**Background**

Electricians who fit out workshops, plants and building sites need a wall-mounted, insulated enclosure holding a three-pole NH00 fuse switch disconnector, with earth and neutral terminals. It protects and isolates one 160 A feeder. It belongs to a modular range: boxes join side by side or one above the other, and blanking plates, sold apart, close unused sides. The customer supplies the fuse links.

**Goals**

- Switch 160 A at 690 V AC, 50 Hz, without leaving a motor running on two phases.
- Withstand a conditional fault current of 50 kA with links fitted.
- Show from outside whether links are fitted.
- Let a user change a link without touching it, and test voltage on each phase with the switch closed.
- Need no more than 200 N of hand pull to switch.
- Accept a utility's sealing wire on the enclosure and on the switch.

**Constraints**

- Volume: 20,000 a year.
- Mating faces 220 mm apart across and 320 mm apart in height; side openings 150 x 94 and 250 x 94 mm. These match the range.
- Depth from the wall at most 200 mm; mass at most 4 kg without links.
- Wall screws up to 4.5 mm, on 195 x 295 mm centres.
- Links to IEC 60269-2, size 00, losing up to 12 W each.
- Copper conductors from 1.5 to 70 mm², solid or stranded; two each for earth and neutral.
- Protection class II, IP65 with all sides closed, IK08, 8 kV impulse.
- A 12 mm test finger touches nothing live, whether the switch is closed, open or having a link changed.

The maker is a mid-sized switchgear firm with plastics, sheet metal, machining and assembly shops. Its suppliers cover castings, extrusions, forgings, springs, rubber and foam, plating, printing and standard fasteners.

The designer's answer:

**What 160 A and a wet wall ask for**

Three links at 12 W give 36 W; with contacts and terminals I expect about 45 W in a closed box. The current path therefore needs generous copper. Class II means that no metal a user can reach may depend on an earth connection. IP65 has to survive the cover coming off again and again. The worst hand load is 200 N on the switch handle.

**An insulating shell**

A folded steel box with a clear cover is the obvious alternative. Its back and sides to 128 mm depth, less the openings, are about 0.133 m². In 1.5 mm steel that is 1.6 kg, against 0.5 kg for bare 3 mm polycarbonate walls. The extra 1.1 kg would take a 3.1 kg product past 4 kg, and the steel would still need a second insulation inside for class II. I choose a polycarbonate box and a clear polycarbonate cover, through which the links can be seen.

**Pulling the links is the switch**

A load switch in series with a fuse base would give a smaller handle movement. But the fuse base with its terminals is 196 mm long in a room of about 276 mm. That leaves 40 mm at each end, which the 70 mm² cables need for bending. A second set of contacts does not fit.

So the links themselves are the moving contacts. Three separate carriers would break one phase at a time and leave a motor on two phases. One lid carries all three links and swings 70 degrees about two low pivots. The upper blade tips then stand over 120 mm from their closed position (2 x 107 x sin 35°).

The upper blades leave first, so the arc chutes stand there: three 1 mm steel plates per pole, under a roof, with vents toward the top. The lower contacts have no chute.

**Jaws behind a wall**

With the lid off, a finger could reach the jaws of an open fuse base. I put a hood wall between link and jaw, with blade slots 7.2 mm wide. The largest link swings to 28.8 mm from the middle, so the wall starts at 29.4 mm and the jaws at 30.75 mm. Facing jaws are then 61.5 mm apart, where an open base has about 56.5. A 78.5 mm link is gripped over 8.5 mm at each end. The finger protection shortens this grip, and whether it stays cool enough is still open.

Each contact is one piece of 2.5 mm copper. Its narrowest place is the 18.4 mm neck: 18.4 x 2.5 = 46 mm², or 3.5 A/mm². Copper relaxes when warm, so a stainless spring behind the jaws does the pressing, at an estimated 60 N a side.

With about 73 N a side while the copper is new, and friction of 0.3, each row of three jaws resists with 3 x 2 x 73 x 0.3 = 131 N. The rows act 103 and 33 mm from the hinge and the handle 152 mm, so the pull is 131 x 136 / 152, about 120 N before the detents.

**Keeping the phases apart**

The poles stand 33 mm apart and a link may be 30 mm wide. Partitions on the lid travel with the links. Draft thins them to about 1 mm at the bottom, where plain corners 3.3 mm past the link bodies would leave an air path of about 8 mm, with no margin. So the ends widen as far as the swing allows, and the lower edge reaches over 4 mm below the links. The shortest path goes round the lower end at the height of the pivots, 3.5 mm past the link: 2 x 3.6 + 1.4 = 8.6 mm. The switch base has a 2.5 mm floor, closed under every contact, over the steel mounting plate, which is neither earthed nor reachable with the cover on.

**Changing and testing a link**

The pivots have flats 5.5 mm apart, and the lid's hooks have 6 mm mouths that line up with them only when the lid is open. The lid then lifts off. A press on a button frees the upper grip lug and the link slides out. A clear window covers each link; slid up 8 mm, its 4.2 mm hole lies over the lower lug for a voltage probe. Links with insulated lugs would give no reading there, so the lower guard has a 4.2 mm hole over one clamp screw of each phase. The screw's head lies up to 18 mm deep, so the probe needs a slim tip of that length.

**Terminals from 1.5 to 70 mm²**

One clamp serves all ten places, with longer screws on the bars: a steel strap, two M5 screws and a tapped nut plate. A phase screw reaches 14.8 mm past the copper. With 4 mm left in the thread the strap rises 10.8 mm, and its ridge starts 0.4 mm up, so it opens 11.2 mm. Closed to 0.4 mm, the ridge grips a 1.5 mm² wire.

The earth and neutral bars are 20 x 3 mm tinned copper on one moulded support, earth low and neutral raised, so that a screwdriver reaches both, if earth is connected first.

With the enclosure's cover off, a finger would reach a bare neutral bar. A cover of its own snaps on over the bar and its clamps, at the cost of one more moulding. Its end walls break out 10.8 mm wide for cables up to 16 mm² and 17.6 mm wide for thicker ones, and a sill on the support shuts the slot below the cable. A 25 mm² cable is at least 8 mm thick, which leaves 17.6 - 8 = 9.6 mm beside it, too little for a 12 mm finger. The entry is 18.7 mm high, though, so a finger could try its upper corner. With the cable straight, the middles of finger and cable would be about 7 mm apart there, where 6 + 4 = 10 mm are needed. A cable bent some 3 mm toward the opposite corner would let the finger in. The end walls therefore need a third break-out, between the two widths, which isn't in the model yet.

**Sealing without sealing the screws**

If the cover screws stood inside the seal, each would need its own. I run the seal across the corners, inside the screws. Each corner column then takes an M14 x 2 plastic cover screw at the front and a wall screw at the bottom of the same bore.

The cover's corner tubes land on the columns as a hard stop. There the box's tongue has squeezed the foam from 4.5 to 3 mm, whatever the torque. The screws stay captive behind threads in the cover.

Top and left sides carry a flange seal and the other two a rib, so each joint in a row of boxes has exactly one seal. Three loose connectors wedge neighbouring frames together and squeeze that seal from 6.5 to 4.5 mm.

**Processes at 20,000 a year**

- The large insulating pieces are injection moulded. The box needs four side slides for its flanges; the cover needs small slides for its sealing-wire holes and a polished tool. Both need unscrewing cores, draft and even walls, so the corners are cored. The lid needs a slide from the hinge end, where its partitions widen by 0.8 mm toward their free edge. Most switch parts are flame-retardant glass-filled polyamide, the catch covers the same without glass, and the windows flame-retardant polycarbonate.
- Contacts, jaw springs, straps, nut plates, bars, arc plates and the mounting plate are stamped from strip. Threads in thin sheet get drawn collars for length. The catch springs are coiled from stainless wire.
- Seals are endless polyurethane foam loops, bonded in.
- Label and marking tag are die cut.
- Steel screws and spring washers are bought in standard sizes.

**Order of assembly**

1. Bond the flange seals to the box.
2. Push the springs onto the contacts and the arc plates into the upper guard. Fit catch springs, catches, catch covers and windows to the lid.
3. Build the terminal block, snap on the neutral cover and screw the block on from behind the plate.
4. Screw the switch base to the plate. Lay in the nut plates, then fit contacts, straps and screws.
5. Snap on the guards and hook on the lid, held open.
6. Slide four holders onto the plate, lower it into the box and screw it down.
7. Fit seal and label to the cover, put it on and drive its screws. Pack the connectors.

**Check against the brief**

- Mating faces, openings and wall centres: met, at 220 and 320 mm, 150 x 94 and 250 x 94 mm at the faces (3 mm less each way further in), and 195 x 295 mm with 5.5 mm holes. Locating pegs stand 2 mm beyond the faces and enter the neighbour.
- Depth: met, 179 mm.
- Mass: met, rated 3.1 kg; a fuller estimate with connectors is 3.5 kg.
- All phases together: met for switching, by one lid. A single blown link still leaves two phases live, so the motors' own starters must trip on a lost phase.
- 160 A at 690 V, heating, 50 kA and 8 kV impulse: to be tested. The weak spots are the 8.6 mm air path at the partitions and the neutral bar, which has 36 mm² between its clamp notches (4.4 A/mm² at 160 A).
- Pull up to 200 N: to be tested; about 120 N expected.
- Conductors: met, with straps opening 11.2 mm for a stranded 70 mm² conductor of at most 11.0 mm, and closing to 0.4 mm for a 1.5 mm² wire of about 1.4 mm. Earth and neutral have two clamps each. They take bare conductors, not M8 lugs.
- Size 00 links: they fit and are gripped over 8.5 mm at each end, but the jaws' spacing of 61.5 mm misses the 56.5 mm of an open base. Before release the shortest links need a heating test at 160 A, and the buyer has to say whether this spacing may stand. If not, the hood walls must be redesigned.
- Links visible: met, through cover and windows.
- Links changed untouched: met for the old link, which slides out at a press of the button. Missed for the new one, which is put in by hand, with the lid off the switch. A fuse handle would need the same lugs as the lid, so before release I ask the buyer: may a hand touch a link that is dead?
- Voltage test: met with the cover off, at the lower lug on links with live lugs, and at a clamp screw through the lower guard on links with insulated lugs.
- Sealing wire: met, through the cover screws and through a hasp that rises through the lid.
- Test finger: met at the neutral bar with its own cover on, at the narrow entries, which are 10.8 mm wide, and past a straight cable in a wide one. Missed past a 25 mm² cable bent aside in a wide entry, until the neutral cover gets its middle break-out. At the phases to be tested; the closest approach is estimated at 0.8 mm.
- Class II, IP65 and IK08: to be tested. IP65 depends on all four sides being closed.
- Volume: moulding and stamping suit 20,000 a year, but cycle times and assembly hours have still to be worked out.

A further change stays open. If the buyer says that no hand may touch even a dead link, a holder has to be worked out that grips the new link clear of the lid's lugs. The model doesn't have it.

design.py (build123d, millimetres) builds the pieces and their assembly, and ends with product, the parts list, where each made piece names the folder of its shop programs. Its other words: bodies: what moves as one, the first standing still; joins: how the copies of a body hold; joints: a tree, each at 0 in the pose drawn; after: joints that move first; holds_by: the pair that keeps a setting, or hand, or load; lifts_off: kept on by its weight, or free to be pulled out; stops: copies that meet at the end of a range; followers: pushed along until they touch; springs: their two ends; order: each copy with the way it comes from, and how far; show: about six seconds of the product at work; stands: false if it is held, hung or bolted down; mounted: what a wall, door or bench holds; comes_out: pulls right out; beside: lies by the product; limbs: a latch, tab or flap that bends as part of its piece; yearly: how many are made in a year; spec: the ratings, loads, sizes and flows of such a product; turn: leaves its place by turning; tools: tool points with their payload. Part 1 of 2:

FILE: design.py
"""Modular enclosure with a three-pole NH00 fuse switch disconnector and PE and N terminals, as sold without fuse links.
Every piece is drawn lying on its back: x across, y up the wall, z out from the wall."""
from math import atan2, cos, radians, sin, sqrt, tan

from build123d import *

DRAFT = 0.6
WALL = 3
FIX_HOLE = 4.5  # clearance for 4 mm screws

# Box and cover. An octagon is named by its half width.
HALF_X, HALF_Y, DEPTH = 110, 160, 179
LONGER = HALF_Y - HALF_X
RIM_Z, LEDGE_Z, CHANNEL_Z = 128, 123, 105
CORNER_R = 12.5
ROOM, ROOM_CHAMFER = 89.3, 19
RIM, RIM_CHAMFER = 102, 36.5
TONGUE, TONGUE_T, TONGUE_H = 104.2, 3, 4.5
FIN = 4.5  # lips and ribs stand this high on the flange faces
MOUTH, MOUTH_Z, MOUTH_DEEP, MOUTH_STEP = 35, (9, 103), 6.5, 1.5  # a flange opening ends this far from the corners
LIP, BEAD, BEAD_H = 1.5, 5.5, 6.5
RIB_AT, RIB_T = 22, 3
PEG_AT, PEG_Z, PEG_D, PEG_H = 45, 120, 4, 2
COLUMN_R = (9, 10.2)
GRID = 25
BOSS_D, BOSS_Z, PILOT_D = 10.5, 15, 3.5
RIM_BOSS, RIM_BOSS_D, RIM_BOSS_Z = 95.5, 9.5, 119
THREAD_D, THREAD_PITCH, THREAD_L, SEAT_T = 14, 2, 21, 4  # M14, in the box and through the cover's seats
WALL_HOLE_D, WALL_BORE_D = 5.5, 11.8  # for wall screws to 4.5; the bore lies within the thread's crests
GROOVE, GROOVE_W, GROOVE_H, SEAL_H = 103.1, 5.3, 7.5, 4.5  # the tongue squeezes the cover seal by a third
COVER_IN, COVER_OUT, ROOF_Z, TUBE_D, SPRUE_D = 101.3, 104.3, 138, 24.2, 5
SEAT_Z, HEAD_D, BARREL_D, NECK_D, WIRE_D, WIRE_Z = 154, 19.4, 17.5, 11.5, 4.5, 165
CROSS_L, CROSS_W, CROSS_DEEP = 14, 4.2, 11
LABEL_T, LABEL_R, LABEL_EDGE, LABEL_RUN = 0.2, 1, 11, (42, 64)
CLIP_L, CLIP_SPANS, CLIP_LAND, CLIP_RAMP = 30, (41.8, 43.8), 3, 2.5  # two joined flange frames at their front and back edges
CORNERS = [(i * (HALF_X - CORNER_R), j * (HALF_Y - CORNER_R)) for i, j in ((-1, 1), (1, 1), (1, -1), (-1, -1))]

# Mounting plate and its holders. The box is class II, so the plate is insulated and not earthed.
PLATE_W, PLATE_L, PLATE_T, PLATE_Z, PLATE_CHAMFER = 160, 260, 2, 22, 6
NOTCH_Y, NOTCH_W, NOTCH_DEEP = 75, 7, 8
PLATE_COLLAR, CRUSH = 1.6, 0.25  # collars lengthen the threads; crush ribs take up the sheet's tolerance
HOLDER_X, HOLDER_Y, HOLDER_W, HOLDER_TOP, HOLDER_HOLE = 2 * GRID, 5 * GRID, 15, 27.5, 4.6
COLLAR_D, COLLAR_Z = 17, 11

# Fuse switch; z = 0 is the face of the plate
SWITCH_X, SWITCH_W, SWITCH_L = -18, 106, 196
POLE = 33
POLES = (-POLE, 0, POLE)
BASE_W, BASE_L, BASE_H, FLOOR, CHANNEL_W = 101, 191, 44, 2.5, 31.4
FIXINGS = [(x, y) for x in (-POLE, POLE) for y in (-12.5, 12.5)]  # NH00 base: fixing holes 25 apart
PIVOT_Y, PIVOT_Z, PIVOT_D, PIVOT_FLAT, OPEN = -68, 30, 8, 5.5, 70
HOOK_R, HOOK_BACK, HOOK_X, POST = 12, 3, 55, 5.5  # the open lid's heels land on the guard's corner posts
DETENT_Y, DETENT_H, SNAP_Y, SNAP_H = 40, 1.5, 85.5, 0.9
GUARD_W, GUARD_H, GUARD_T, SKIRT_Y, SKIRT_Z, SKIRT_IN = 100.4, 46, 2, 80, 24, 50.8
GUARD_EDGE = {"upper": 29, "lower": 31}
SLOT_W, BREAK_R, KNOCK_R, BREAK_Z, SLIT = 7.2, 11, 5, 26, 1.2
TAG_AT, TAG_W, TAG_L, TAG_T = (27.5, 88), 36, 14, 0.5
CHUTE_Y, CHUTE_W, CHUTE_IN, CHUTE_H = (GUARD_EDGE["upper"], 52), 25, 18.8, 62.5
ARC_W, ARC_L, ARC_T, ARC_BARB, ARC_NOTCH, ARC_Z = 21, 19, 1, 0.35, (8, 11), (48.5, 53, 57.5)
EYE_X, EYE_Y, EYE_D, HASP_T, HASP_HOLE, HASP_Y, HASP_Z = 44, 44.5, 8, 2.3, 2.2, 42.2, 81.5

# NH00 links to IEC 60269-2: bodies up to 54 x 30 x 48, blades 6 x 15. Such a body swings 28.8 from the middle; a hood wall stands just beyond
BLADE_Z, BLADE_H, HOOD_Y, HOOD_T = 27, 15, 29.4, 0.9
# The lid's partitions stand 3.5 or more beyond the links, for 8.6 of air between phases, and enter grooves between the hoods
BETWEEN, PARTITION_T, PARTITION_Y, PARTITION_Z, FORK_Y, FORK_GAP = (-POLE / 2, POLE / 2), 2.4, 30.3, 6.2, 33.5, 2.6
# NH00 jaws, 4.8 open at rest. They stand behind the hoods, so 5 further apart than on an open base
JAW_Y, JAW_L, JAW_GAP, WAIST_Z, FLARE, FLARE_H, FOOT_BEND, SHIN = 30.75, 12, 4.8, BLADE_Z + 6.5, 11, 8.2, 100, 7
COPPER_T, COPPER_R, NECK_W, TAIL_W = 2.5, 2, 18.4, 30  # 46 mm2 or more all along
STEP_Y, SHOULDER_Z, TAIL_Z, FIX_Y, CLAMP_Y, TAIL_END = 52, 9, 19, 63, 77, 86
# The copper is formed nearly as wide as a blade, so the spring does the pressing, with about 60 N a side
SPRING_T, SPRING_R, SPRING_TIP_Z, SPRING_FREE, JAW_FREE = 1, 4, 29, 11, -1
SPRING_ROOT, SPRING_TIP, SPRING_KNEE_Z = (35.1, 48.1), (31.5, 38.5), 12
JAW_Z, WAIST_X = FLOOR + SPRING_T + COPPER_T / 2, (JAW_GAP + COPPER_T) / 2 - 0.1
FOOT_X = NECK_W / 2 + (COPPER_R + COPPER_T / 2) * tan(radians(FOOT_BEND / 2))
KNEE_X, KNEE_Z = FOOT_X + SHIN * cos(radians(FOOT_BEND)), JAW_Z + SHIN * sin(radians(FOOT_BEND))
JAW = [(FOOT_X, JAW_Z), (KNEE_X, KNEE_Z), (WAIST_X, WAIST_Z), (WAIST_X + FLARE_H * tan(radians(FLARE)), WAIST_Z + FLARE_H)]  # middle line of one jaw
STEP = [(JAW_Y + JAW_L, JAW_Z), (STEP_Y, JAW_Z), (STEP_Y, TAIL_Z + COPPER_T / 2), (TAIL_END, TAIL_Z + COPPER_T / 2)]
LEAN = atan2(KNEE_X - WAIST_X, WAIST_Z - KNEE_Z)
SPRING = [(FOOT_X + 2.3, FLOOR + SPRING_T / 2), (KNEE_X + 2, SPRING_KNEE_Z),
          (KNEE_X - (SPRING_TIP_Z - KNEE_Z) * tan(LEAN) + (COPPER_T + SPRING_T) / 2 / cos(LEAN) - 0.15, SPRING_TIP_Z)]

# Fuse carrier lid. NH00 grip lugs: 45 apart inside, necks 6 wide, heads up to 25 wide, from 35 to 44 or 45 above the blade's lower edge
LID_END, LID_H, LID_IN, LID_SKIRT_Z = -54, 80, 50.95, 40
LUG_Y, LUG_SLOT, LUG_Z, LUG_ROOF, SHELF_T = 22.5, 6.8, BLADE_Z + 35, BLADE_Z + 45.4, 1.8
SCOOP, SCOOP_T, SCOOP_END = [(50, 82), (57.5, 63), (68, 49)], 2.5, 77.5
HANDLE_Y, HANDLE_Z, HANDLE_R, HANDLE_RIBS, HANDLE_PITCH = 84, 81, 6, 23, 4.3
WELL_W, WELL_Y, FRAME_W, FRAME_Z, CROSS_Y, CROSS_T = 25.6, (-50, 30), 28.4, 70, (-31.5, 20.9), 2.2
BLOCK = [(8, CROSS_Y[0]), (8, -14.5), (11.3, -6), (13, -6), (13, CROSS_Y[0])]  # one each side, over the lower lug's head
WINDOW_W, WINDOW_T, WINDOW_Z, WINDOW_TRAVEL, TEST_D = 27.6, 1.6, 78.2, 8, 4.2  # slid up, the test hole lies over the lower lug
WINDOW_END = WELL_Y[1] - WINDOW_TRAVEL
LEG_Y, LEG_L = (-47.4, 3.5), 5
CLICKS = [(s * (WELL_W / 2 + 0.5), LEG_Y[1] + LEG_L / 2 + 0.8) for s in (-1, 1)]  # ribs that keep a window shut
BUTTON_Y, BUTTON_D, KEEPER_Y, KEEPER_W, KEEPER_Z, KEEPER_T = 35.5, 10, 15.5, 25, 76.6, 1.2
# The catch rocks on an axle: its tooth stands behind the upper lug until the button is pressed
AXLE_Y, AXLE_Z, AXLE_D, AXLE_L, SEAT_W, CATCH_Z, CATCH_TURN, TOOTH_Y, TOOTH_Z, TOOTH_W = 32, 75.1, 2.8, 14.8, 16, 73.6, 22, 26.5, 70.1, 3
COIL_Y, COIL_Z, COIL_D, COIL_WIRE, COIL_TURNS, COIL_L, COIL_FREE = 37, 67, 4, 0.4, 8, 10, 13.5
DETENT_W, DETENT_ROOT = 11, 52

# PE and N terminals
BAR_X, BAR_W, BAR_T, BAR_HOLE, SPARE_HOLE = 61, 20, 3, 5.3, 6.2
PE_Z, PE_CLAMP, PE_SCREW, PE_SPARE = 36.5, 54.5, 33, 43
N_Z, N_CLAMP, N_SPARE = 69, 22, 10.5
# The neutral cover stands on two sills of the support, which shut its cable entries from below
N_SILL_Y, N_SILL_Z, N_SNAP_Z = (38.2, 40.8), N_Z - 0.5, 50
N_COVER_W, N_COVER_L, N_COVER_Z, N_COVER_T = 35, 86, (41, 93), 1.8
N_ENTRIES = ((4.8, 80), (8.2, 86))  # half width and top of each break-out
BAR_END = 8.5
SUPPORT_W, SUPPORT_L, BRIDGE_L, BRIDGE_Z, TOWER_L, FOOT_Y, FOOT_END, FOOT_T = 27, 93, 52, 46, 28, 54, 64, 3
CLAMP_PITCH, CLAMP_HOLE = 17.5, 5.5  # two M5 screws at 2 Nm; a clamp opens 11 or more, for stranded conductors to 70 mm2
STRAP_L, STRAP_W, STRAP_H, STRAP_T, STRAP_R, SADDLE_R, SADDLE_H = 27, 16.5, 6.5, 1.5, 2.3, 4.5, 1.4
RIDGE_R, RIDGE_GAP = 3, 0.4  # a ridge across the saddle grips conductors from 1.5 mm2
NUT_L, NUT_W, NUT_T, NUT_R, NUT_COLLAR = 29.8, 12.5, 3, 2.5, 2  # long enough for the collars
WASHER_D, WASHER_HOLE, WASHER_T = 9.2, 5.1, 1.2

CUT = Mode.SUBTRACT
FLAT, ACROSS, ALONG = [Plane.XY], [Plane.YZ], [Plane((0, 0, 0), (-1, 0, 0), (0, 1, 0))]


def grow(outline, start, end, draft=DRAFT, mode=Mode.ADD, on=FLAT):
    """Extrudes a sketch from start to end on each plane, narrowing by the draft."""
    solid = extrude(outline, abs(end - start), dir=(0, 0, 1), taper=draft, mode=Mode.PRIVATE)
    solid = solid if end > start else solid.mirror(Plane.XY)
    add([plane.offset(start) * solid for plane in on], mode=mode)


def pad(width, y, start, end, x=(0,), r=0, **how):
    """A rectangle at each x, from y[0] to y[1] or y long about the middle."""
    y0, y1 = y if isinstance(y, tuple) else (-y / 2, y / 2)
    with BuildSketch(mode=Mode.PRIVATE) as plan:
        with Locations([(u, (y0 + y1) / 2) for u in x]):
            RectangleRounded(width, y1 - y0, r) if r else Rectangle(width, y1 - y0)
    grow(plan.sketch, start, end, **how)


def boss(d, start, end, at=((0, 0),), **how):
    with BuildSketch(mode=Mode.PRIVATE) as plan:
        with Locations(*at):
            Circle(d / 2)
    grow(plan.sketch, start, end, **how)


def prism(points, start, end, flips=((1, 1),), **how):
    """A polygon and its mirror images."""
    with BuildSketch(mode=Mode.PRIVATE) as plan:
        for i, j in flips:
            corners = [(i * x, j * y) for x, y in points]
            turn = sum(a[0] * b[1] - a[1] * b[0] for a, b in zip(corners, corners[1:] + corners[:1]))
            Polygon(corners if turn > 0 else corners[::-1], align=None)
    grow(plan.sketch, start, end, **how)


QUARTERS, LEFT_RIGHT = ((1, 1), (-1, 1), (1, -1), (-1, -1)), ((1, 1), (-1, 1))
AT_POLES = [Plane.XY.shift_origin((x, 0, 0)) for x in POLES]
BOTH_ENDS = [Plane.XY, Plane.XY.rotated((0, 0, 180))]


def octagon(half, chamfer=None):
    """Parallel to the rim, unless a chamfer is given."""
    c, y = chamfer or RIM_CHAMFER + (half - RIM) * (2 - sqrt(2)), half + LONGER
    side = [(half - c, -y), (half, c - y), (half, y - c), (half - c, y)]
    return side + [(-u, -v) for u, v in side]


def strip(line, thickness, radius, start, end, on):
    """Sheet bent along its middle line."""
    with BuildSketch(mode=Mode.PRIVATE) as section:
        with BuildLine():
            FilletPolyline(line, radius=radius + thickness / 2)
        trace(line_width=thickness)
    grow(section.sketch, start, end, draft=0, on=on)


def mirrored(half):
    return [(-x, y) for x, y in half[::-1]] + half


def flange_plane(nx, ny):
    """A side of the box: x along it, y out from the wall, z outward."""
    return Plane((nx * HALF_X, ny * HALF_Y, 0), (-ny, nx, 0), (nx, ny, 0))


def loop(half, out, start, end, **how):
    """The outline that runs round a flange opening, so far outside it."""
    pad(2 * (half - MOUTH + out), (MOUTH_Z[0] - out, MOUTH_Z[1] + out), start, end, r=max(1, out + 0.5), **how)


def make_box():
    skin, flange_z, web_z = RIM + 1, RIM_Z - 2.5, CHANNEL_Z - 2
    hollow = [(76, 136), (86, 126), (skin, 126), (skin, 137), (87, skin + LONGER), (76, skin + LONGER)]
    floor_bosses = [(i * GRID, j * GRID) for i in range(-3, 4) for j in range(-5, 6) if abs(i) == 3 or abs(j) == 5]
    rim_bosses = [(s * RIM_BOSS, j * GRID) for s in (-1, 1) for j in range(-4, 5)]
    rim_bosses += [(i * GRID, s * (RIM_BOSS + LONGER)) for s in (-1, 1) for i in range(-2, 3)]
    with BuildPart() as box:
        pad(2 * HALF_X, 2 * HALF_Y, 0, RIM_Z, r=CORNER_R, draft=0)
        prism(octagon(TONGUE + TONGUE_T), RIM_Z, RIM_Z + TONGUE_H, draft=2)
        prism(octagon(TONGUE), RIM_Z + TONGUE_H, RIM_Z, draft=2, mode=CUT)
        prism(octagon(RIM, RIM_CHAMFER - 2), RIM_Z, LEDGE_Z, mode=CUT)
        prism(octagon(ROOM, ROOM_CHAMFER), LEDGE_Z, WALL, mode=CUT)
        # The corners are cored from behind and from the front
        prism(hollow, 0, web_z, QUARTERS, draft=0.5, mode=CUT)
        prism([(77, 136.5), (86.5, 127), (94.5, 127), (77, 144.5)], web_z, LEDGE_Z - WALL, QUARTERS, mode=CUT)
        prism([(72, skin + LONGER), (skin, 122), *hollow[3:5]], RIM_Z, CHANNEL_Z, QUARTERS, mode=CUT)
        # Four flange frames; the first of each pair carries a seal, the second the rib that a neighbour's seal bears on
        for half, normals, ribs in ((HALF_X, ((0, 1), (0, -1)), (-50, 50)), (HALF_Y, ((-1, 0), (1, 0)), range(-100, 101, 50))):
            sides = [flange_plane(*n) for n in normals]
            pad(2 * (half - RIB_AT), (WALL, flange_z), 0, -FIN, draft=1, mode=CUT, on=sides)
            pad(2 * (half - MOUTH + LIP + BEAD + 2), (0, MOUTH_Z[1] + LIP + BEAD + 2), -FIN, 0, r=2, draft=1, on=sides)
            loop(half, LIP + BEAD, 0, -FIN, draft=1, mode=CUT, on=sides)
            loop(half, BEAD, -FIN, 0, draft=1, on=sides[1:])
            loop(half, 2 * LIP, 0, -FIN, draft=1, mode=CUT, on=sides[1:])
            loop(half, LIP, -FIN, 0, draft=1, on=sides)
            loop(half, 0, 0, -MOUTH_DEEP, draft=1, mode=CUT, on=sides)
            pad(3, (MOUTH_Z[0] - 1, MOUTH_Z[0] + MOUTH_STEP), -MOUTH_DEEP, -1.5, x=ribs, draft=3, on=sides)
            loop(half, -MOUTH_STEP, -MOUTH_DEEP, -27, mode=CUT, on=sides)
            pad(2 * (RIB_AT - RIB_T), (WALL, flange_z), 0, -CORNER_R, x=(-half, half), draft=1, mode=CUT, on=sides)
            # Peg and socket that line up the next box
            pad(2.5, (MOUTH_Z[1] + 8.5, flange_z + 1), -FIN, 0, x=(half - PEG_AT - 5, PEG_AT + 5 - half), draft=1, on=sides)
            pad(10, (PEG_Z - 4, flange_z + 1), -FIN, 0, x=(PEG_AT - half,), draft=1, on=sides)
            pad(PEG_D + 0.6, (PEG_Z - 2.3, flange_z - 1), 0, -FIN, x=(PEG_AT - half,), draft=1, mode=CUT, on=sides)
            pad(10, (PEG_Z + 3.5, flange_z + 1), -FIN, 0, x=(half - PEG_AT,), draft=1, on=sides)
            pad(PEG_D - 1, (PEG_Z, flange_z), -FIN, 0, x=(half - PEG_AT,), draft=1, on=sides)
            boss(PEG_D, -FIN, PEG_H, [(half - PEG_AT, PEG_Z)], draft=1, on=sides)
            pad(2, (MOUTH_Z[1] + LIP + BEAD - 0.5, MOUTH_Z[1] + 10), 0, -1.5, x=(half - PEG_AT - 7.5, PEG_AT + 7.5 - half), draft=1, mode=CUT, on=sides)
            # Channels before and behind each frame keep the walls even
            plans = [Plane((0, 0, 0), (ny, -nx, 0), (0, 0, 1)) for nx, ny in normals]
            far, end = HALF_Y - half, half - MOUTH - MOUTH_STEP
            inner, outer = far + ROOM + 2.3, far + RIM - 0.2
            channel = [(end, inner), (end, outer - 6), (end - 6, outer), (6 - end, outer), (-end, outer - 6), (-end, inner)]
            prism(channel, LEDGE_Z, CHANNEL_Z, mode=CUT, on=plans)
            pad(2 * end, (inner - 0.5, far + skin), 0, MOUTH_Z[0] - LIP, draft=1, mode=CUT, on=plans)
            rim_ribs = [GRID * (k + 0.5) for k in range(-3, 3)] if half == HALF_X else (-84, -34, 34, 84)
            pad(1.6, (outer - 2.5, outer + 1), CHANNEL_Z, LEDGE_Z, x=rim_ribs, on=plans)
        with Locations(*CORNERS):
            with Locations((0, 0, WALL)):
                Cone(*COLUMN_R, flange_z - WALL, align=(Align.CENTER, Align.CENTER, Align.MIN))
        boss(2 * COLUMN_R[0], WALL, 0, CORNERS, draft=1)
        boss(2 * COLUMN_R[1], flange_z, RIM_Z, CORNERS, draft=1)
        boss(THREAD_D, RIM_Z, RIM_Z - THREAD_L - 2, CORNERS, draft=0, mode=CUT)
        boss(WALL_BORE_D, RIM_Z - THREAD_L - 2, WALL + 1, CORNERS, draft=0.5, mode=CUT)
        boss(WALL_HOLE_D, WALL + 1, 0, CORNERS, draft=1, mode=CUT)
        boss(BOSS_D, WALL, BOSS_Z, floor_bosses, draft=4)
        boss(PILOT_D, BOSS_Z, WALL, floor_bosses, mode=CUT)
        boss(RIM_BOSS_D, CHANNEL_Z, RIM_BOSS_Z, rim_bosses)
        boss(PILOT_D, RIM_BOSS_Z, CHANNEL_Z + 1, rim_bosses, mode=CUT)
        boss(PILOT_D + 2, RIM_BOSS_Z, RIM_BOSS_Z - 1.5, rim_bosses, draft=0, mode=CUT)
    return box.part


def make_box_connector():  # supplied loose; pushed over the edges of two flange frames, its ramps draw them onto the seal
    front, back, step = CLIP_SPANS[0] / 2, CLIP_SPANS[1] / 2, CLIP_LAND + CLIP_RAMP
    with BuildPart() as clip:
        pad(2 * (back + WALL), CLIP_L, -WALL, 2 * step, r=1, draft=1)
        prism(mirrored([(front - 0.05, 0), (front, CLIP_LAND), (back - 0.05, step), (back, step + CLIP_LAND), (back + 1.2, 2 * step)]),
              -CLIP_L, CLIP_L, draft=0, mode=CUT, on=ALONG)
    return clip.part


DIAGONALS = [Plane((x, y, WIRE_Z), z_dir=(x / abs(x), y / abs(y), 0)) for x, y in CORNERS]


def make_cover():
    x, y = COVER_IN, COVER_IN + LONGER
    with BuildPart() as cover:
        pad(2 * COVER_OUT, 2 * (COVER_OUT + LONGER), ROOF_Z, DEPTH, r=6, draft=1)
        fillet(cover.edges().group_by(Axis.Z)[-1], 1.5)
        pad(2 * HALF_X, 2 * HALF_Y, RIM_Z, ROOF_Z, r=CORNER_R)
        prism([(x - 32, y), (x, y - 32), (x, y)], DEPTH, ROOF_Z, QUARTERS, mode=CUT)  # pockets behind the diagonal walls
        prism([(72, 157.5), (107.5, 122), (107.5, 142.5), (92.5, 157.5)], RIM_Z, RIM_Z + GROOVE_H, QUARTERS, mode=CUT)
        boss(TUBE_D, ROOF_Z, DEPTH, CORNERS)
        boss(TUBE_D - 0.4, RIM_Z + GROOVE_H, RIM_Z, CORNERS)
        prism(octagon(GROOVE + GROOVE_W), RIM_Z, RIM_Z + GROOVE_H, mode=CUT)
        prism(octagon(GROOVE), RIM_Z + GROOVE_H, RIM_Z)
        prism(octagon(COVER_IN), RIM_Z, DEPTH - WALL, draft=1, mode=CUT)
        boss(HEAD_D + 0.6, DEPTH, SEAT_Z, CORNERS, mode=CUT)
        boss(HEAD_D, RIM_Z, SEAT_Z - SEAT_T, CORNERS, mode=CUT)
        boss(THREAD_D, SEAT_Z, SEAT_Z - SEAT_T, CORNERS, draft=0, mode=CUT)
        boss(WIRE_D, TUBE_D, BARREL_D / 2, draft=0, mode=CUT, on=DIAGONALS)  # a sealing wire leaves each tube in line with its screw's hole
        boss(SPRUE_D + 4, DEPTH, DEPTH - 0.3, draft=30, mode=CUT)
        boss(SPRUE_D + 0.2, DEPTH - 0.3, DEPTH, draft=0)
    return cover.part


def cross_recess(mode):
    boss(15.5, DEPTH, DEPTH - 0.3, draft=30, mode=mode)
    boss(8.6, DEPTH, DEPTH - CROSS_DEEP, draft=3, mode=mode)
    boss(7.4, DEPTH - CROSS_DEEP, RIM_Z - THREAD_L + 4, draft=1, mode=mode)  # cored down into the shank
    pad(CROSS_L, CROSS_W, DEPTH, DEPTH - CROSS_DEEP, draft=3, mode=mode, on=[Plane.XY.rotated((0, 0, a)) for a in (45, -45)])


def make_cover_screw():  # captive: once wound through the cover's threaded seat, its neck slides there far enough to leave the box
    tip, head, barrel, thread, neck = RIM_Z - THREAD_L, HEAD_D / 2, BARREL_D / 2, THREAD_D / 2, NECK_D / 2
    with BuildPart() as screw:
        with BuildSketch(Plane.XZ):
            Polygon((0, tip), (thread - 1.2, tip + 0.3), (thread, tip + 1.5), (thread, RIM_Z), (neck, RIM_Z + 1.5),
                    (neck, SEAT_Z), (barrel, SEAT_Z), (barrel, DEPTH - 5), (head, DEPTH - 4), (head, DEPTH - 0.5),
                    (head - 0.5, DEPTH), (0, DEPTH), align=None)
        revolve(axis=Axis.Z)
        cross_recess(CUT)
        for side in (-1, 1):  # hole for a sealing wire
            boss(WIRE_D, side * head, 0, [(0, WIRE_Z)], draft=1, mode=CUT, on=ACROSS)
    return screw.part


def make_cover_seal():
    with BuildPart() as seal:
        prism(octagon(GROOVE + GROOVE_W - 0.1), 0, SEAL_H, draft=0)
        prism(octagon(GROOVE + 0.1), 0, SEAL_H, draft=0, mode=CUT)
        fillet(seal.edges().group_by(Axis.Z)[-1], 1.5)
    return seal.part


def flange_seal(half):  # a moulded loop that is bonded in
    with BuildPart() as seal:
        loop(half, LIP + BEAD - 0.1, 0, BEAD_H, draft=0)
        loop(half, LIP + 0.1, 0, BEAD_H, draft=0, mode=CUT)
        fillet(seal.edges().group_by(Axis.Z)[-1], 2.3)
    return seal.part


def make_top_seal():
    return flange_seal(HALF_X)


def make_side_seal():
    return flange_seal(HALF_Y)


def label_outline():
    x, y = LABEL_EDGE - HALF_X, HALF_Y - LABEL_EDGE
    short, long = (run - LABEL_EDGE for run in LABEL_RUN)
    return [(x, y - short), (x, y - long), (x + long, y), (x + short, y)]


def make_label():
    with BuildPart() as label:
        with BuildSketch() as outline:
            Polygon(label_outline(), align=None)
            fillet(outline.vertices(), LABEL_R)
        extrude(amount=LABEL_T)
    return label.part


PLATE_TAPS, FEET = [(SWITCH_X + x, y) for x, y in FIXINGS], [(BAR_X, s * FOOT_Y) for s in (-1, 1)]
HOLDERS = [(i * HOLDER_X, j * HOLDER_Y) for j in (1, -1) for i in (-1, 1)]


def make_mounting_plate():
    with BuildPart() as plate:
        with BuildSketch() as outline:
            Rectangle(PLATE_W, PLATE_L)
            chamfer(outline.vertices(), PLATE_CHAMFER)
            with GridLocations(PLATE_W, 2 * NOTCH_Y, 2, 2):
                SlotOverall(2 * NOTCH_DEEP, NOTCH_W, mode=CUT)
            with GridLocations(2 * HOLDER_X, PLATE_L, 2, 2):
                SlotCenterToCenter(PLATE_L - 2 * HOLDER_Y, HOLDER_HOLE, rotation=90, mode=CUT)
        extrude(amount=PLATE_T)
        boss(4 + PLATE_T, 0, -PLATE_COLLAR, PLATE_TAPS, draft=0)
        boss(4, PLATE_T, -PLATE_COLLAR, PLATE_TAPS, draft=0, mode=CUT)  # M4
        boss(FIX_HOLE, 0, PLATE_T, FEET, draft=0, mode=CUT)
    return plate.part


def make_plate_holder():
    edge, seat = PLATE_L / 2 - HOLDER_Y, PLATE_Z - WALL
    with BuildPart() as holder:
        pad(HOLDER_W, (-5, edge + WALL), seat, HOLDER_TOP, r=0.8, draft=1)
        boss(COLLAR_D, seat, COLLAR_Z, draft=2)
        boss(COLLAR_D - 4, COLLAR_Z, seat - 1.5, draft=2, mode=CUT)
        boss(9, seat - 1.5, BOSS_Z, draft=2)
        pad(COLLAR_D, (-COLLAR_D, edge), PLATE_Z, PLATE_Z + PLATE_T + CRUSH, draft=0, mode=CUT)
        pad(0.8, (-4, edge), PLATE_Z + PLATE_T, PLATE_Z + PLATE_T + CRUSH, x=(-3.3, 3.3), draft=0)
        boss(HOLDER_HOLE + 0.1, BOSS_Z, PLATE_Z, mode=CUT)
        boss(HOLDER_HOLE, HOLDER_TOP, PLATE_Z, mode=CUT)
        pad(3.4, (0, COLLAR_D), HOLDER_TOP, PLATE_Z + PLATE_T, draft=1, mode=CUT)
    return holder.part


def make_switch_base():
    side, back, sill, nut = BASE_W / 2, HOOD_Y + HOOD_T, PARTITION_Z - 0.5, CLAMP_Y - NUT_W / 2
    ends = [Plane.XY, Plane.XY.rotated((0, 0, 180))]
    with BuildPart() as base:
        pad(BASE_W, BASE_L, PIVOT_Z, 0)
        pad(BASE_W, BASE_L, PIVOT_Z, BASE_H)
        # A trough for the links, and beyond each hood wall a room for one contact
        pad(CHANNEL_W, 2 * HOOD_Y, BASE_H, FLOOR, x=POLES, draft=0.55, mode=CUT)
        pad(2 * POLE, 2 * HOOD_Y, BASE_H, sill, draft=0.55, mode=CUT)
        pad(CHANNEL_W, (back, BASE_L / 2 + 2), BASE_H, FLOOR, x=POLES, draft=0.55, mode=CUT, on=ends)
        pad(FORK_GAP + 2.6, (HOOD_Y, FORK_Y + 1.4), FLOOR, BASE_H, x=BETWEEN, draft=0.55, on=ends)
        pad(FORK_GAP, 2 * FORK_Y, BASE_H, sill, x=BETWEEN, draft=0.55, mode=CUT)
        pad(SLOT_W, 2 * FORK_Y, BASE_H, BLADE_Z - 2, x=POLES, draft=0.55, mode=CUT)
        pad(2 * POLE + CHANNEL_W, (-GUARD_EDGE["lower"], 0), BASE_H, BLADE_Z + BLADE_H, draft=0.55, mode=CUT)
        # Ribs that key each contact's riser, its screw boss, a nest for the nut plate, a rest for the tail and a finger wall
        pad(5.6, (SPRING_ROOT[1] + 0.3, STEP_Y - COPPER_T / 2), FLOOR, TAIL_Z - 4, x=[x + s * 13 for x in POLES for s in (-1, 1)], on=ends)
        boss(9, FLOOR, TAIL_Z, [(x, FIX_Y) for x in POLES], on=ends)
        pad(2.2, (FIX_Y, nut - 0.2), FLOOR, TAIL_Z, x=POLES, on=ends)
        pad(2.2, (FIX_Y, TAIL_END - 1), FLOOR, TAIL_Z - NUT_T - 0.2, x=POLES, on=ends)
        boss(PILOT_D, TAIL_Z, FLOOR + 0.5, [(x, FIX_Y) for x in POLES], mode=CUT, on=ends)
        pad(CHANNEL_W, (nut + NUT_W + 0.2, TAIL_END - 0.5), FLOOR, TAIL_Z, x=POLES, on=ends)
        pad(CHANNEL_W, (BASE_L / 2 - 2.5, BASE_L / 2 - 0.7), FLOOR, TAIL_Z - 2, x=POLES, on=ends)
        boss(FIX_HOLE, 0, FLOOR, FIXINGS, draft=0, mode=CUT)
        # Pivots with two flats, which let the lid off only when it is open
        with BuildSketch(mode=Mode.PRIVATE) as pivot:
            with Locations((PIVOT_Y, PIVOT_Z)):
                Circle(PIVOT_D / 2)
                Rectangle(PIVOT_D, PIVOT_FLAT, mode=Mode.INTERSECT)
        for s in (-1, 1):
            grow(pivot.sketch, s * (side - 1), s * HOOK_X, draft=0, on=ACROSS)
        # Nubs for the lid's detents and the guards' snaps
        for y, high in ((DETENT_Y, DETENT_H), (SNAP_Y, SNAP_H), (-SNAP_Y, SNAP_H)):
            prism([(side - 0.45, PIVOT_Z - 2.4), (side + high, PIVOT_Z), (side - 0.45, PIVOT_Z + 2.4)], y - 2, y + 2, LEFT_RIGHT, draft=0, on=ALONG)
    return base.part


def make_contact():
    with BuildPart() as contact:
        strip(STEP, COPPER_T, COPPER_R, -TAIL_W / 2, TAIL_W / 2, ACROSS)
        pad(TAIL_W, (JAW_Y, FIX_Y), 0, SHOULDER_Z, x=(-(TAIL_W + NECK_W) / 2, (TAIL_W + NECK_W) / 2), draft=0, mode=CUT)
        strip(mirrored(JAW), COPPER_T, COPPER_R, JAW_Y, JAW_Y + JAW_L, ALONG)
        boss(FIX_HOLE, TAIL_Z, TAIL_Z + COPPER_T, [(0, FIX_Y)], draft=0, mode=CUT)
        boss(CLAMP_HOLE, TAIL_Z, TAIL_Z + COPPER_T, [(x, CLAMP_Y) for x, _ in CLAMP_SCREWS], draft=0, mode=CUT)
    return contact.part


def make_jaw_spring():  # its legs lean in from behind the hood's forks to press beside the blade
    (a, b), (c, d), top = SPRING_ROOT, SPRING_TIP, SPRING_TIP_Z
    with BuildPart() as spring:
        strip(mirrored(SPRING), SPRING_T, SPRING_R, c, b, ALONG)
        prism([(a, 0), (b, 0), (b, SPRING_KNEE_Z), (d, top), (d, top + 1), (c, top + 1), (c, top), (a, SPRING_KNEE_Z)],
              -POLE, POLE, draft=0, mode=Mode.INTERSECT, on=ACROSS)
    return spring.part


def clamp_notches(ys, start, end):
    with BuildSketch(mode=Mode.PRIVATE) as notches:
        with Locations([(s * CLAMP_PITCH, y) for y in ys for s in (-1, 1)]):
            SlotCenterToCenter(CLAMP_PITCH, CLAMP_HOLE)
    grow(notches.sketch, start, end, draft=0, mode=CUT)


CLAMP_SCREWS = [(s * CLAMP_PITCH / 2, 0) for s in (-1, 1)]


def strap_form(inset, top=STRAP_H):
    """The strap's outside, or with an inset its inside: a channel with a saddle pressed up across its floor."""
    with BuildPart() as form:
        with BuildSketch(Plane.YZ):
            with Locations((0, inset)):
                section = Rectangle(STRAP_W - 2 * inset, top - inset, align=(Align.CENTER, Align.MIN))
            fillet(section.vertices().group_by(Axis.Y)[0], STRAP_R + STRAP_T - inset)
        extrude(amount=STRAP_L, both=True)
        boss(2 * (SADDLE_R + inset), -STRAP_W, STRAP_W, [(0, SADDLE_H - SADDLE_R)], draft=0, mode=CUT, on=ALONG)
        boss(2 * (RIDGE_R - inset), -SADDLE_R, SADDLE_R, [(0, RIDGE_GAP + RIDGE_R)], draft=0, on=ACROSS)
    return form.part


def make_strap():
    with BuildPart() as strap:
        add(strap_form(0))
        add(strap_form(STRAP_T), mode=CUT)
        pad(STRAP_L, 2 * STRAP_W, 0, STRAP_H, draft=0, mode=Mode.INTERSECT)
        boss(CLAMP_HOLE, 0, STRAP_T, CLAMP_SCREWS, draft=0, mode=CUT)
    return strap.part


def make_nut_plate():
    with BuildPart() as nut:
        pad(NUT_L, NUT_W, 0, NUT_T, r=NUT_R, draft=0)
        boss(5 + NUT_T, 0, -NUT_COLLAR, CLAMP_SCREWS, draft=0)
        boss(5, NUT_T, -NUT_COLLAR, CLAMP_SCREWS, draft=0, mode=CUT)  # M5
    return nut.part


def guard_room(mode):
    pad(2 * SKIRT_IN + 0.6, (0, SWITCH_L / 2 - GUARD_T + 0.2), 0, BASE_H, draft=0.55, mode=mode)


def blade_slots(end, top):
    """Their flanks lead the blades in."""
    pad(SLOT_W + 2, (0, end + 1), top, top - GUARD_T, x=POLES, draft=26, mode=CUT)


def guard(edge):
    """What both touch guards share: front plate, snap skirts with finger ledges, and an end wall with two sizes of break-out."""
    end = SWITCH_L / 2
    with BuildPart() as part:
        pad(SWITCH_W, (SKIRT_Y, end), SKIRT_Z, GUARD_H, draft=0)
        pad(SWITCH_W + 4, (SKIRT_Y, end - POST - 2.5), SKIRT_Z, SKIRT_Z + GUARD_T, draft=0)
        pad(SWITCH_W, (end - POST, end), 0, SKIRT_Z, draft=0)
        pad(SWITCH_W, (end, end + 5), 0, GUARD_T, draft=0)
        guard_room(CUT)
        pad(GUARD_W, (edge, SKIRT_Y), BASE_H, GUARD_H, draft=0)
        pad(FORK_GAP + 0.6, (0, FORK_Y + 1), BASE_H, GUARD_H, x=BETWEEN, draft=0, mode=CUT)
        for s in (-1, 1):
            pad(4.6, (PIVOT_Z - 1.3, PIVOT_Z + 2.6), s * SWITCH_W / 2, s * BASE_W / 2, x=(SNAP_Y,), draft=0, mode=CUT, on=ACROSS)
            pad(1.5, (0, BASE_H - 2), s * SWITCH_W / 2, s * BASE_W / 2, x=(end - POST - 0.75,), draft=0, mode=CUT, on=ACROSS)
        with BuildSketch(mode=Mode.PRIVATE) as dashes:
            with Locations([(x, BREAK_Z) for x in POLES]):
                with PolarLocations(BREAK_R, 4, start_angle=22.5, angular_range=180):
                    Rectangle(SLIT, 6)
                with Locations([(s * BREAK_R, y) for s in (-1, 1) for y in (-5.5, -22, -16)]):
                    Rectangle(SLIT, 8.4)
                with PolarLocations(KNOCK_R, 6):
                    Rectangle(SLIT, 3.8)
        grow(dashes.sketch, end - GUARD_T - 1, end + 5, draft=0, mode=CUT, on=ALONG)
        pad(5, (end - 1.2, end + 1), GUARD_H, GUARD_H - 1, x=BETWEEN, draft=0, mode=CUT)
    return part.part


def chute_rooms(mode):
    """Roofed chambers with grooves for the arc plates, and vents toward the top of the box."""
    front, back, roof = CHUTE_Y[0] - 1, CHUTE_Y[1] - 2, CHUTE_H - GUARD_T
    pad(CHUTE_IN, (BASE_H - 1, roof + 0.2), front, back, x=POLES, mode=mode, on=ALONG)
    pad(2.4, (GUARD_H + 2, roof - 0.5), back, CHUTE_Y[1], x=[x + v for x in POLES for v in (-6.6, -2.2, 2.2, 6.6)], draft=0, mode=mode, on=ALONG)
    for z in ARC_Z:
        pad(ARC_W + 0.2, (z, z + ARC_T + 0.15), front, back, x=POLES, draft=0, mode=mode, on=ALONG)


def make_upper_guard():
    hasp_top, hasp_back = HASP_Z + 2.5, HASP_Y + 2.5
    with BuildPart() as upper:
        add(guard(GUARD_EDGE["upper"]))
        pad(SWITCH_W - 3, (89.5, 91.5), GUARD_H, GUARD_H + 1.2, draft=5)
        pad(SWITCH_W - 3, (86, 87.5), GUARD_H, GUARD_H - 0.7, draft=5, mode=CUT)
        pad(CHUTE_W, CHUTE_Y, GUARD_H, CHUTE_H, x=POLES)  # arc chutes
        chute_rooms(CUT)
        blade_slots(40, CHUTE_H)
        # A hasp rises through the lid's eye and takes a sealing wire
        pad(HASP_T, (HASP_Y - 2.7, CHUTE_Y[1] - 0.5), CHUTE_H, hasp_top, x=(EYE_X,))
        prism([(hasp_back, hasp_top), (CHUTE_Y[1], CHUTE_H), (CHUTE_Y[1], hasp_top)], EYE_X - 2, EYE_X + 2, draft=0, mode=CUT, on=ACROSS)
        boss(HASP_HOLE, EYE_X - 2, EYE_X + 2, [(HASP_Y, HASP_Z)], draft=0, mode=CUT, on=ACROSS)
    return upper.part


def tag_outline(grown=0):
    x, y = TAG_W / 2 + grown, TAG_L / 2 + grown
    ear = TAG_W / 2 - 7 - grown
    return mirrored([(ear, 1 - y), (ear, -y), (x, -y), (x, y), (ear, y), (ear, y - 1)])


def make_lower_guard():
    with BuildPart() as lower:
        add(guard(GUARD_EDGE["lower"]))
        blade_slots(47, GUARD_H)
        prism(tag_outline(0.2), GUARD_H, GUARD_H - TAG_T, draft=0, mode=CUT, on=[Plane.XY.shift_origin((*TAG_AT, 0))])
        pad(26, (56, 93), GUARD_H, GUARD_H - 0.3, x=(-25.5,), r=1, draft=0, mode=CUT)  # field for the ratings
        boss(TEST_D, GUARD_H, BASE_H, [(x - CLAMP_PITCH / 2, CLAMP_Y) for x in POLES], draft=0, mode=CUT)  # for a probe, over a clamp screw
    return lower.part


def make_tag():
    with BuildPart() as tag:
        prism(tag_outline(), 0, TAG_T, draft=0)
    return tag.part


def arc_outline():
    x, (w, deep) = ARC_W / 2, ARC_NOTCH
    barbs = [point for y in (3, 8, 13) for point in ((x, y), (x + ARC_BARB, y), (x, y + 3))]
    return mirrored([(1, deep + 2.5), (w / 2, deep - 1), (w / 2, 0), (x, 0), *barbs, (x, ARC_L)])


def make_arc_plate():  # its barbs bite into the chute's grooves
    with BuildPart() as plate:
        prism(arc_outline(), 0, ARC_T, draft=0)
    return plate.part


def about_pivot(y, z):
    """Where a point of the open lid, given from the pivot, lies when the lid is shut."""
    c, s = cos(radians(OPEN)), sin(radians(OPEN))
    return PIVOT_Y + y * c + z * s, PIVOT_Z - y * s + z * c


def lid_room(mode):
    pad(2 * LID_IN, 2 * SWITCH_L, 14, LID_H + 10, draft=0.55, mode=mode)


def scoop_room():
    """The room for the fingers, before the scoop and above the handle."""
    with BuildPart() as room:
        with BuildSketch(Plane.YZ):
            with BuildLine():
                ThreePointArc(*SCOOP)
                Polyline(SCOOP[2], (SCOOP_END, SCOOP[2][1]), (SCOOP_END, HANDLE_Z), (95, HANDLE_Z), (95, LID_H + 10), (SCOOP[0][0], LID_H + 10), SCOOP[0])
            make_face()
        extrude(amount=SWITCH_W, both=True)
        pad(2 * LID_IN + 0.3, 2 * SWITCH_L, LID_H + 10, GUARD_H, draft=0.55, mode=Mode.INTERSECT)
    return room.part


def wells(mode):
    """Three pockets in a row for each fuse, parted by two cross walls."""
    low, high = ((y - CROSS_T / 2, y + CROSS_T / 2) for y in CROSS_Y)
    for y in ((WELL_Y[0], low[0]), (low[1], high[0]), (high[1], WELL_Y[1])):
        pad(WELL_W, y, LID_H, LUG_Z, x=POLES, mode=mode)


def arch(r, start, end, **how):
    """The round-headed outline about a catch's button."""
    with BuildSketch(mode=Mode.PRIVATE) as plan:
        with BuildLine():
            foot = [(s * (r + 1.5), WELL_Y[1] - 1) for s in (-1, 1)]
            top = CenterArc((0, BUTTON_Y), r, 15, 150)
            Polyline(top @ 1, *foot, top @ 0)
        make_face()
    grow(plan.sketch, start, end, **how)


def make_lid():
    side, under, shelf = SWITCH_W / 2, LID_H - WALL, LUG_Z - SHELF_T
    stop_y, stop_z, mouth = -SWITCH_L / 2 - PIVOT_Y, GUARD_H - PIVOT_Z, PIVOT_FLAT / 2 + 0.25
    heel = [(stop_y, stop_z), (stop_y + POST - 1, stop_z), (stop_y + POST, stop_z + 0.8), (1 - SKIRT_Y - PIVOT_Y, stop_z + 0.8), (-8, mouth)]
    with BuildSketch(mode=Mode.PRIVATE) as profile:
        Polygon((LID_END, LID_H), (LID_END, LID_H - 4), *(about_pivot(y, z) for y, z in heel),
                (PIVOT_Y + 9, PIVOT_Z - 6), (-43, LID_SKIRT_Z), (DETENT_Y - DETENT_W / 2, LID_SKIRT_Z), (DETENT_Y - DETENT_W / 2, SKIRT_Z),
                (DETENT_Y + DETENT_W / 2, SKIRT_Z), (DETENT_Y + DETENT_W / 2, LID_SKIRT_Z), (75, LID_SKIRT_Z), (79, GUARD_H + 0.5),
                (HANDLE_Y, GUARD_H + 0.5), (HANDLE_Y, HANDLE_Z + HANDLE_R), SCOOP[0], (WELL_Y[1], LID_H), align=None)
        with Locations((HANDLE_Y, 65)):
            SlotOverall(29, 17, mode=CUT)
        with Locations((HANDLE_Y, HANDLE_Z)):
            Circle(HANDLE_R)
        with Locations([(DETENT_Y + s * DETENT_W / 2, DETENT_ROOT) for s in (-1, 1)]):  # detent tongue
            Rectangle(3, 30, align=(Align.CENTER, Align.MAX), mode=CUT)
        with Locations((DETENT_Y, PIVOT_Z + 0.6)):
            Rectangle(5, 4, mode=CUT)
    with BuildSketch(mode=Mode.PRIVATE) as front:
        with BuildLine():
            below = [(y - SCOOP_T + 0.3, z - dz) for (y, z), dz in zip(SCOOP, (3, 1.2, 1.5))]
            Polyline(SCOOP[0], (WELL_Y[1], LID_H), (LID_END, LID_H), (LID_END, under), (LID_END + 0.4, GUARD_H + 1), (LID_END + 2.2, GUARD_H + 1),
                     (LID_END + 2.6, under), (WELL_Y[1], under), below[0])
            ThreePointArc(*below)
            Polyline(below[2], (SCOOP_END, below[2][1]), (SCOOP_END, SCOOP[2][1]), SCOOP[2])  # arc gas leaves under this floor, past the hand
            ThreePointArc(*SCOOP)
        make_face()
    with BuildPart() as partitions:  # their feet stop the lid on the upper guard
        pad(PARTITION_T, 2 * SWITCH_L, under + 4, PARTITION_Z, x=BETWEEN, draft=0.55)
        prism([(-PARTITION_Y - 1, PARTITION_Z), (PARTITION_Y - 0.3, PARTITION_Z), (PARTITION_Y + 1.7, 18), (PARTITION_Y + 1.7, GUARD_H), (SCOOP_END - 0.5, GUARD_H), (SCOOP_END - 0.4, SCOOP[2][1]),
               (SCOOP[0][0], under + 4), (WELL_Y[1], under + 1), (-PARTITION_Y - 0.7, under + 1), (-PARTITION_Y - 0.2, PIVOT_Z)], -POLE, POLE, draft=0, mode=Mode.INTERSECT, on=ACROSS)
    with BuildPart() as lid:
        grow(profile.sketch, -side, side, draft=0, on=ACROSS)
        # Hinge hooks, whose mouths point down when the lid is open
        boss(2 * HOOK_R, -HOOK_X, HOOK_X, [about_pivot(HOOK_BACK, 0)], draft=0, on=ACROSS)
        boss(PIVOT_D + 0.4, -HOOK_X, HOOK_X, [(PIVOT_Y, PIVOT_Z)], draft=0, mode=CUT, on=ACROSS)
        prism([about_pivot(y, z) for y, z in ((0, -mouth), (0, mouth), (-HOOK_R, mouth), (-HOOK_R, -mouth))], -HOOK_X, HOOK_X, draft=0, mode=CUT, on=ACROSS)
        lid_room(CUT)
        grow(front.sketch, -LID_IN, LID_IN, draft=0, on=ACROSS)
        add(partitions.part)
        add(scoop_room(), mode=CUT)
        # Handle: a deep spine with a web, and a row of round ribs
        with BuildSketch(mode=Mode.PRIVATE) as spine:
            with Locations((HANDLE_Y, HANDLE_Z)):
                Circle(HANDLE_R - 0.6)
                Polygon((-0.9, 6), (-0.7, 1), (6, 0.8), (6, -0.8), (-0.7, -1), (-0.9, -6), (8, -6), (8, 6), align=None, mode=CUT)
                Polygon((0.6 - HANDLE_R, 0), (-5, -7.5), (-0.9, -7.5), (-0.7, 0), align=None)
        grow(spine.sketch, 1 - side, side - 1, draft=0, on=ACROSS)
        with BuildSketch(Plane.XY.offset(HANDLE_Z)):
            with Locations((0, HANDLE_Y)):
                with GridLocations(HANDLE_PITCH, 0, HANDLE_RIBS, 1):
                    Trapezoid(2.4, HANDLE_R, 86, align=(Align.CENTER, Align.MIN))
        revolve(axis=Axis((0, HANDLE_Y, HANDLE_Z), (1, 0, 0)))
        # One well for each fuse; slotted shelves on its cross walls hold the grip lugs
        pad(FRAME_W, (LID_END + 1.5, WELL_Y[1] - 3), under, FRAME_Z, x=POLES)
        for y in CROSS_Y:
            pad(2 * LID_IN, (y - 1.6, y + 1.6), under, shelf)
        arch(8.8, LID_H - 0.5, LUG_ROOF, on=AT_POLES)
        wells(CUT)
        slot, wide, stop = LUG_SLOT / 2, WELL_W / 2 - 0.3, -LUG_Y - 2.9
        for half in ([(slot, stop), (slot, -20), (5.5, -17.3), (7.8, -17.3), (7.8, CROSS_Y[0])],
                     [(slot, LUG_Y - 0.1), (slot, 25.3), (5, 27), (wide - 2, 27), (wide, 25), (wide, KEEPER_Y - 0.8)]):
            prism(mirrored(half), shelf, LUG_Z, draft=0, on=AT_POLES)
        pad(2, (CROSS_Y[0], stop), LUG_Z, LUG_ROOF, x=(-5.5, 5.5), on=AT_POLES)
        prism(BLOCK, LUG_ROOF, under, LEFT_RIGHT, on=AT_POLES)
        boss(2, FRAME_Z, FRAME_Z + 2, CLICKS, on=AT_POLES)
        boss(TEST_D + 2.4, shelf, WINDOW_Z, [(0, CROSS_Y[0])], on=AT_POLES)  # shuts the test hole
        boss(3.4, shelf, under - 0.5, [(0, CROSS_Y[0])], mode=CUT, on=AT_POLES)
        pad(WINDOW_W + 0.4, (LID_END - 1, WELL_Y[1]), LID_H, WINDOW_Z, x=POLES, draft=0, mode=CUT)
        # Seats for the catch, its axle and its spring, under the catch cover
        pad(WELL_W - 0.1, (KEEPER_Y, TOOTH_Y), WINDOW_Z, KEEPER_Z, x=POLES, draft=0, mode=CUT)
        pad(SEAT_W, (TOOTH_Y + 0.8, WELL_Y[1] + 0.5), LUG_ROOF, KEEPER_Z, x=POLES)
        arch(7.2, LID_H + 2, KEEPER_Z, mode=CUT, on=AT_POLES)
        boss(BUTTON_D + 2, KEEPER_Z, CATCH_Z, [(0, BUTTON_Y + 0.7)], mode=CUT, on=AT_POLES)
        pad(AXLE_L + 0.4, (AXLE_Y - AXLE_D / 2 - 0.15, AXLE_Y + AXLE_D / 2 + 0.15), KEEPER_Z, CATCH_Z, x=POLES, mode=CUT)
        pad(8.6, (TOOTH_Y, AXLE_Y), KEEPER_Z, CATCH_Z, x=POLES, mode=CUT)
        pad(TOOTH_W + 0.8, (TOOTH_Y, AXLE_Y - 1), CATCH_Z, LUG_ROOF, x=POLES, mode=CUT)
        boss(COIL_D + 2.4, LUG_ROOF, COIL_Z - 1.2, [(0, COIL_Y)], on=AT_POLES)
        boss(COIL_D + 0.5, CATCH_Z, COIL_Z, [(0, COIL_Y)], mode=CUT, on=AT_POLES)
        # Name field, sealing eye, grip grooves and rings
        pad(17, (44.5, 47.5), LID_H + 2, LID_H + 0.7, draft=0, mode=CUT)
        boss(EYE_D, LID_H + 2, LID_H + 0.2, [(EYE_X, EYE_Y)], draft=0, mode=CUT)
        pad(HASP_T + 1, (HASP_Y - 3.2, 47.8), LID_H + 2, under, x=(EYE_X,), draft=0, mode=CUT)
        for s in (-1, 1):
            for k in range(5):
                pad(78, (56 + 4.6 * k, 58 + 4.6 * k), s * side, s * (side - 0.7), x=(-11,), draft=5, mode=CUT, on=ACROSS)
            boss(15, s * (side - 0.8), s * (side + 0.6), [(-30, 61), (52, 61)], draft=5, on=ACROSS)
            boss(11, s * (side + 0.6), s * (side - 1), [(-30, 61), (52, 61)], draft=30, mode=CUT, on=ACROSS)
            boss(7, s * side, s * (side - 1.2), [(HANDLE_Y, HANDLE_Z)], draft=5, mode=CUT, on=ACROSS)
    return lid.part

def make_window():
    top, x, barb, test = WINDOW_Z + WINDOW_T, WELL_W / 2, 0.45, [(0, CROSS_Y[0])]
    with BuildPart() as window:
        pad(WINDOW_W, (LID_END + 0.5, WINDOW_END), WINDOW_Z, top, r=0.8, draft=0)
        for y in LEG_Y:  # legs that hook under the walls of the well, each below a notch
            pad(4, (y - LEG_L / 2 - 0.5, y + LEG_L / 2 + 0.5), WINDOW_Z, top, x=(-x - 1.7, x + 1.7), draft=0, mode=CUT)
            prism([(x - 1.5, WINDOW_Z), (x - 1.2, FRAME_Z - 2.2), (x - 0.4, FRAME_Z - 2.2), (x + barb, FRAME_Z - 0.5), (x + barb, FRAME_Z - 0.1),
                   (x - 0.2, FRAME_Z - 0.1), (x - 0.3, WINDOW_Z)], y - LEG_L / 2, y + LEG_L / 2, LEFT_RIGHT, draft=0, on=ALONG)
        boss(9.5, top, top + 1, test, draft=10)
        boss(6.5, top + 1, top, test, draft=10, mode=CUT)
        boss(TEST_D, WINDOW_Z, top, test, draft=0, mode=CUT)
        pad(7, (-47, -35), top, top + 1, x=(7.4,), r=1.5, draft=10)  # thumb tab
        boss(5, top + 1, top, [(7.4, -38.5)], draft=10, mode=CUT)
        pad(5, (-49.5, -41.5), top, top + 0.8, x=(-7.8,), r=1.5, draft=10)
        boss(2.5, top, top + 0.8, [(0, LID_END + 2.5), (-7.5, KEEPER_Y - 1)], draft=10)
    return window.part


def catch_heel(y):
    """The height of the button's sloping underside, which lands flat on its seat when pressed."""
    return CATCH_Z + (y - AXLE_Y - 0.3) * tan(radians(CATCH_TURN))


def make_fuse_catch():
    root, end = BUTTON_Y - BUTTON_D / 2, BUTTON_Y + BUTTON_D
    with BuildPart() as catch:
        boss(BUTTON_D, CATCH_Z, LID_H - 0.5, [(0, BUTTON_Y)])
        boss(BUTTON_D - 0.2, LID_H - 0.5, LID_H + 1, [(0, BUTTON_Y)], draft=45)
        # Arm, tooth with a ramp for the incoming lug, axle and spring seat
        prism([(TOOTH_Y, CATCH_Z), (AXLE_Y, CATCH_Z), (AXLE_Y, AXLE_Z + 1), (root, AXLE_Z + 0.8), (TOOTH_Y, CATCH_Z + 0.8)], -4, 4, draft=0, on=ACROSS)
        prism([(TOOTH_Y, CATCH_Z), (TOOTH_Y + 0.04, TOOTH_Z), (TOOTH_Y + 0.6, TOOTH_Z), (root, CATCH_Z)], -TOOTH_W / 2, TOOTH_W / 2, draft=0, on=ACROSS)
        boss(AXLE_D, -AXLE_L / 2, AXLE_L / 2, [(AXLE_Y, AXLE_Z)], draft=0, on=ACROSS)
        prism([(AXLE_Y + 0.3, CATCH_Z), (end, CATCH_Z), (end, catch_heel(end))], -BUTTON_D, BUTTON_D, draft=0, mode=CUT, on=ACROSS)
        boss(COIL_D + 0.4, CATCH_Z, COIL_Z + COIL_L, [(0, COIL_Y)], mode=CUT)
    return catch.part


def make_catch_spring():
    with BuildPart() as spring:
        boss(COIL_D, 0, COIL_L, draft=0)
        boss(COIL_D - 2 * COIL_WIRE, 0, COIL_L, draft=0, mode=CUT)
    return spring.part
